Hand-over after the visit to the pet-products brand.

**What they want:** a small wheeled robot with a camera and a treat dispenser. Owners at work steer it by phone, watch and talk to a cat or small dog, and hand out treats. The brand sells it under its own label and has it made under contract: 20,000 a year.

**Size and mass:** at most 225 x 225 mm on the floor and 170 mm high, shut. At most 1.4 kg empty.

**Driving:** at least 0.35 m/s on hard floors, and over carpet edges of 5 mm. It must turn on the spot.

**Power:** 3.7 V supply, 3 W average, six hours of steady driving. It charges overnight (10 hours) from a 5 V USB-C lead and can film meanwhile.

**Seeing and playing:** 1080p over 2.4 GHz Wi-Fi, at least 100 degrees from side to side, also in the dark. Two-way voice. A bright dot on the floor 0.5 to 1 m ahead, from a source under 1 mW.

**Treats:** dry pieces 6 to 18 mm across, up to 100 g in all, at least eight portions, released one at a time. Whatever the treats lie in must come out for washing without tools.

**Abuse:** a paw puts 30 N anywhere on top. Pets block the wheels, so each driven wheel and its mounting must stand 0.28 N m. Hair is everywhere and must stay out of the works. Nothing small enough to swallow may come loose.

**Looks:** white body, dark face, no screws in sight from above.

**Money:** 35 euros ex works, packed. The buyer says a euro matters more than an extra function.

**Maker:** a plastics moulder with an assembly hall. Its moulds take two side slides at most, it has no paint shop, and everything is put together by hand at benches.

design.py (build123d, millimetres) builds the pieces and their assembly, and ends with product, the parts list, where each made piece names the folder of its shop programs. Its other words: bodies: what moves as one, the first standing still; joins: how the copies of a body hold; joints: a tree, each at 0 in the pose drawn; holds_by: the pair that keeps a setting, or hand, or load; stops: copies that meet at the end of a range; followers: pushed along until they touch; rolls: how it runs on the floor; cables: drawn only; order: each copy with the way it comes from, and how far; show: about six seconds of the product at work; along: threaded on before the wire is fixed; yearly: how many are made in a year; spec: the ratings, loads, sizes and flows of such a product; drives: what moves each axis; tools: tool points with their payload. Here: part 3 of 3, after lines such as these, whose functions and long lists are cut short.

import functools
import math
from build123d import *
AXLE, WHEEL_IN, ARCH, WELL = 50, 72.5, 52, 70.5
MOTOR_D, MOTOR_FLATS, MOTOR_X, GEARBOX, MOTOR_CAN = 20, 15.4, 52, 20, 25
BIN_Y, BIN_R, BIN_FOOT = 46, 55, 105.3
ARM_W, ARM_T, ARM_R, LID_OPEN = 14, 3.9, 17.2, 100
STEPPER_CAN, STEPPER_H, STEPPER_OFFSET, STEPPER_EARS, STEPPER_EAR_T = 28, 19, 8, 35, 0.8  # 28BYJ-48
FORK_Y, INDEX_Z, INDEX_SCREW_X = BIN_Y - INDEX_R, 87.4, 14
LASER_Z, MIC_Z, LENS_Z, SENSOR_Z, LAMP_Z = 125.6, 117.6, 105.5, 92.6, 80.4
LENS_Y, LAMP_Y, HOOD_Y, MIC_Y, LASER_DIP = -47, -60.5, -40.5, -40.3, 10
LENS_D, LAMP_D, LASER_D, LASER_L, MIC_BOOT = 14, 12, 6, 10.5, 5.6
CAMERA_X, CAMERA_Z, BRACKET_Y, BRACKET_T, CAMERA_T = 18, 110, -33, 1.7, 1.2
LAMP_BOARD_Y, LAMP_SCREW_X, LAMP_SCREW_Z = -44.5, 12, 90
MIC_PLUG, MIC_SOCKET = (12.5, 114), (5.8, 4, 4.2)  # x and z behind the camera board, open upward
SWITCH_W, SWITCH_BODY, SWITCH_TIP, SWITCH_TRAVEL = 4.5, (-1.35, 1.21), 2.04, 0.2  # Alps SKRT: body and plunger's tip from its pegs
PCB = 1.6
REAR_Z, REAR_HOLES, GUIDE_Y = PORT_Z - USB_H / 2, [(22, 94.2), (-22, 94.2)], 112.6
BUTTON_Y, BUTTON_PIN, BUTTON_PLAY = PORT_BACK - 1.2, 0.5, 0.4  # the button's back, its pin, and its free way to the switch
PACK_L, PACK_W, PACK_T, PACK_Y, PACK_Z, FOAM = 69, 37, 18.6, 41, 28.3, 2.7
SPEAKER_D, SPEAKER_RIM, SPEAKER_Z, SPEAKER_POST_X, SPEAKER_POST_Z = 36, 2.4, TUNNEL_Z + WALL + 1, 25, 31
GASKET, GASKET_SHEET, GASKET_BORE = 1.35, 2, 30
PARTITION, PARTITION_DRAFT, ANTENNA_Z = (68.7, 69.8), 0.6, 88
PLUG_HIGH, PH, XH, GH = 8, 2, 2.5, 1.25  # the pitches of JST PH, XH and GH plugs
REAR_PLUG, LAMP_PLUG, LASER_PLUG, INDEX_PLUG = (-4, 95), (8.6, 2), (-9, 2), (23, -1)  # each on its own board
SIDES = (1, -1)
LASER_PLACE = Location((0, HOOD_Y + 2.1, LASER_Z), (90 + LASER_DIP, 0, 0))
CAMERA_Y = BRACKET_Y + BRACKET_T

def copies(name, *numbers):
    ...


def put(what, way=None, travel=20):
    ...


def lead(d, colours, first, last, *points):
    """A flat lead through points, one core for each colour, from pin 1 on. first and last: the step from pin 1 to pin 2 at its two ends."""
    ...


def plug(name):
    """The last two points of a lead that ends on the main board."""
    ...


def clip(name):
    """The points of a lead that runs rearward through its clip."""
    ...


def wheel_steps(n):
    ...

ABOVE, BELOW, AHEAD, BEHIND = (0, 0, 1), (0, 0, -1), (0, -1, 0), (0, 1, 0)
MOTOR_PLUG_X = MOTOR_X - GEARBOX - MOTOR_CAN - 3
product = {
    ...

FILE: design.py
    # Rails: VBUS, 5 V 2 A from the USB socket behind a fuse, feeds the TP4056 charger (1 A). VBAT, 3.7 V from the pack behind its protection and
    #   a fuse; five cores with the thermistor. VSYS, 2.2 A at peak, feeds every load: from VBAT through a MOSFET, or on the cable from VBUS through
    #   a diode, so that the charger sees the pack alone. +5V, 0.8 A from an MT3608 step-up. +3V3, 0.1 A from an AP2112K; SENSORS is +3V3, switched with +5V.
    # Gear motors (1.1 A at stall): the two bridges of a DRV8833 on VSYS, limited to 0.6 A; their Hall encoders on SENSORS go to the STM32G030; one six-core lead each.
    # Stepper (0.2 A): ULN2003LV on +5V, five cores. Index sensor: SENSORS and a controller input, three cores.
    # Camera module: +5V, serial link and audio, seven cores; microphone and antenna plug into its back. Speaker: PAM8302A with shut-down, two cores.
    # Night lamp (VSYS behind a resettable fuse of 0.35 A) and laser (+3V3): a MOSFET each on the lamp board, which also returns the light sensor; six cores, and two to the laser.
    # Rear board: VBUS, power button, reset and three lights, eight cores. Held for 3 s, the button has the controller cut bridges, +5V, SENSORS, lamp and laser; for 1 s, start them.
    # The five leads from the upper shell lie in loops, so that they are plugged in with it lifted 80 mm; two clips keep the long ones off seam and pillars.
    # Plugs' housings are left out
    "cables": [
        *lead(1.4, "red black white black red", (-1.5, 0, 0), (0, PH, 0), (30, PACK_Y - PACK_W / 2, PACK_Z + PACK_T / 2), (30, 17.5, 42), (31, 17, 58), (34, 25, 70), (35, 36, 73), *plug("battery")),
        *(core for s, name in zip(SIDES, ("left motor", "right motor")) for core in lead(
            1, "red white blue black yellow green", (0, 0, -1.5 * s), (s * PH, 0, 0),
            (s * MOTOR_PLUG_X, MOTOR_D / 2, AXLE), (s * (MOTOR_PLUG_X + 1), 14, AXLE), (s * 18, 19, 56), (s * 20, 21, 66), (s * 19, 25.5, 71), *plug(name))),
        *lead(1.2, "red black", (4, 0, 0), (PH, 0, 0), (0, 11, SPEAKER_Z + GASKET + 3.5), (0, 11.5, 35), (0, 18, 50), (0, 22, 64), (0, 26, 69), *plug("speaker")),
        *lead(1, "blue pink yellow orange red", (-1.5, 0, 0), (XH, 0, 0), (0, BIN_Y + STEPPER_OFFSET + 17, 81), (3, 77, 81), (14, 78, 81), (27, 74, 82), (33, 58, 82), (32, 45, 81), (25, 40, 77),
              (21, 49, 72), (21, 66, 71.5), (15, 75.5, 72), *plug("stepper")),
        *lead(1, "red black orange blue green yellow white grey", (-PH, 0, 0), (-PH, 0, 0), (*REAR_PLUG, REAR_Z), (*REAR_PLUG, REAR_Z + PLUG_HIGH), (-7, 88, 80), (-14, 78, 81), (-21, 68, 82),
              (-22, 52, 82), (-22, 45, 77), (-22, 52, 71.5), (-21, 66, 71.5), (-15.5, 75.5, 72), *plug("rear")),
        *lead(0.8, "red black yellow", (GH, 0, 0), (0, -GH, 0), (INDEX_PLUG[0], FORK_Y - INDEX_PLUG[1], INDEX_Z - PCB), (INDEX_PLUG[0] + 0.5, FORK_Y, 79), (30, 24, 79), (40, 10, 78), (50, 8, 75),
              (55, 22, 73), (54, 48, 72), (48, 64, 72), (39, 67, 71), *plug("index")),
        *lead(0.8, "red red black white black yellow green", (-GH, 0, 0), (0, GH, 0), (-11, CAMERA_Y + 5.2, LENS_Z - 9), (-12, -21, LENS_Z - 9), (-20, -18, 92), (-25, -13, 82), (-26, -2, 81),
              *clip("camera"), (-30, 30, 84), (-35, 32, 78), (-40, 20, 75), (-44, -2, 73), (-38, -12, 71), (-30, -4, 69), (-28, 14, 71), (-27, 28, 72), (-31, 39, 72), *plug("camera")),
        *lead(0.8, "red black white yellow green orange", (GH, 0, 0), (0, GH, 0), (-LAMP_PLUG[0], LAMP_BOARD_Y + PCB, LAMP_Z + LAMP_PLUG[1]), (-LAMP_PLUG[0], -36, LAMP_Z + LAMP_PLUG[1]),
              (-14, -30, 85), (-26, -26, 84), (-38, -16, 83), (-42, 4, 84), *clip("lamp"), (-42, 50, 84), (-44, 72, 82), (-51, 75, 77), (-56, 62, 75), (-57, 40, 73), (-51, 34, 71),
              (-46, 46, 70), (-42, 62, 71), *plug("lamp")),
        *lead(0.8, "red black", (GH, 0, 0), (GH, 0, 0), (LASER_PLACE * Pos(0, 0, -LASER_L)).position, (0, -26.2, 127.2), (0, -27.4, 121), (2, -25.5, 104), (6, -27.5, 88),
              (-LASER_PLUG[0], -36, LAMP_Z + LASER_PLUG[1]), (-LASER_PLUG[0], LAMP_BOARD_Y + PCB, LAMP_Z + LASER_PLUG[1])),
        *lead(0.7, "red black", (0, 0, GH), (-GH, 0, 0), (0, MIC_Y + 2.5, MIC_Z), (2, -35.5, MIC_Z), (8, -35, 118.3), (12, -34, 120.4), (MIC_PLUG[0], -30.5, 121.6),
              *((MIC_PLUG[0], CAMERA_Y + CAMERA_T + MIC_SOCKET[2] / 2, MIC_PLUG[1] + up) for up in (5, MIC_SOCKET[1] / 2))),
        *lead(1.1, "black", (1, 0, 0), (1, 0, 0), (9, CAMERA_Y + 3, LENS_Z - 3), (11, -25, LENS_Z - 3), (30, -24, 98), (56, -22, 90), (65, -20, ANTENNA_Z), (PARTITION[0] - 0.6, -16, ANTENNA_Z)),  # coaxial
    ],
    "order": [  # each lead is plugged in as its unit goes in; those steps are left out
        {"group": "lamp board", "steps": [put("Lamp board-1"), put(["Night lamp-1", "Night lamp lens-1"], AHEAD), put("Light sensor-1", AHEAD)]},
        {"group": "laser", "steps": [put("Optics bracket-1"), put("Laser-1", ABOVE, 10)]},
        {"group": "face", "steps": [
            put("Face plate-1"), put("@lamp board", BEHIND, 35), put(copies("Lamp board screw", 1, 2), BEHIND, 30), put("Microphone-1", BEHIND), put("@laser", BEHIND, 25),
            put(["Camera board-1", "Camera lens-1", "Camera glass-1"], BEHIND, 30), put(copies("Camera screw", 1, 2), BEHIND)]},
        {"group": "hinge", "steps": [put("Hinge bracket-1"), put("Hinge arm-1", BEHIND), put("Hinge pin-1", (1, 0, 0), 30)]},
        {"group": "lid", "steps": [put("Lid-1"), put(copies("Lid magnet", 1, 2), BELOW, 10), put(copies("Magnet cap", 1, 2), BELOW, 10)]},
        {"group": "stepper", "steps": [put(["Stepper-1", "Stepper shaft-1"]), put("Drive dog-1", ABOVE, 15)]},
        {"group": "index board", "steps": [put("Index board-1"), put("Index sensor-1", ABOVE, 10)]},
        {"group": "dispenser", "steps": [
            put("Tray-1"), put("@stepper", BELOW, 45), put(copies("Stepper screw", 1, 2), BELOW), put("@index board", BELOW, 30),
            put(copies("Index board screw", 1, 2), BELOW), put("Chute-1", BELOW), put(copies("Chute screw", 1, 2), BELOW), put(copies("Cable clip", 1, 2), BELOW),
            put("Floor plate-1", ABOVE, 25), put("Carousel-1", ABOVE, 25)]},
        {"group": "rear board", "steps": [
            put("Rear board-1"), put(["USB socket-1", "USB tongue-1"], ABOVE, 10), *(put([f"Switch-{n}", f"Switch plunger-{n}"], ABOVE, 10) for n in (1, 2))]},
        {"group": "top", "steps": [
            put("Upper shell-1"), put(copies("Shell magnet", 1, 2), BELOW, 60), put(copies("Rim pad", 1, 2), ABOVE, 30),
            {"put": ["Antenna-1"], "path": [[-5, 0, 0], [0, 0, -50]]}, {"put": ["@face"], "path": [[0, 5, 0], [0, 0, -90]]}, put(copies("Face screw", 1, 2), BELOW, 45),
            put("@hinge", BELOW, 90), put(copies("Hinge screw", 1, 2), BELOW, 75), put("@lid", ABOVE, 40), put(copies("Lid screw", 1, 2), BELOW, 90),
            put("@dispenser", BELOW, 70), put(copies("Tray screw", 1, 2, 3, 4), BELOW, 60), {"put": ["Power button-1", "Light guide-1"], "path": [[0, -12, 0], [0, 0, -25]]},
            {"put": ["@rear board"], "path": [[0, -6, 0], [0, 0, -25]]}, put(copies("Rear board screw", 1, 2), BELOW)]},
        {"group": "left drive", "steps": wheel_steps(1)},
        {"group": "right drive", "steps": wheel_steps(2)},
        {"group": "battery cover", "steps": [put("Battery cover-1"), put("Foam pad-1", BELOW, 15)]},
        put("Lower shell-1"),
        put("Caster ball-1", ABOVE, 65), put("Caster cap-1", ABOVE, 35), put(copies("Caster screw", 1, 2), ABOVE, 35),
        put("Speaker gasket-1", ABOVE, 40), put("Speaker-1", ABOVE, 40), put("Speaker clamp-1", ABOVE, 40), put(copies("Speaker screw", 1, 2), ABOVE, 40),
        put("@left drive", ABOVE, 80), put("@right drive", ABOVE, 80), put(copies("Motor clamp", 1, 2), ABOVE, 30), put(copies("Clamp screw", *range(1, 9)), ABOVE, 30),
        put("Battery-1", ABOVE, 40), put("@battery cover", ABOVE, 30), put(copies("Cover screw", 1, 2, 3, 4), ABOVE, 30),
        put("Main board-1", ABOVE), put(copies("Main board screw", 1, 2, 3, 4), ABOVE),
        put("@top", ABOVE, 80), put(copies("Shell screw", 1, 2, 3, 4), BELOW, 60),
    ],
    "show": [
        {"move": {"lid": LID_OPEN}, "seconds": 0.8},
        {"move": {"carousel": 60}, "seconds": 2},
        {"move": {"lid": 0}, "seconds": 0.7},
        {"light": True, "move": {"button": BUTTON_PLAY + SWITCH_TRAVEL}, "seconds": 0.3},
        {"move": {"roll": 300, "button": 0}, "seconds": 1.5},
        {"move": {"carousel": 90}, "seconds": 1},
    ],
    "spec": {
        "size": [200, 200, 150], "grams": 1200, "volts": 3.7, "watts": 3, "run_hours": 6,
        "loads": [{"joint": name, "newton_metres": 0.28} for name in ("left wheel", "right wheel")]},
}
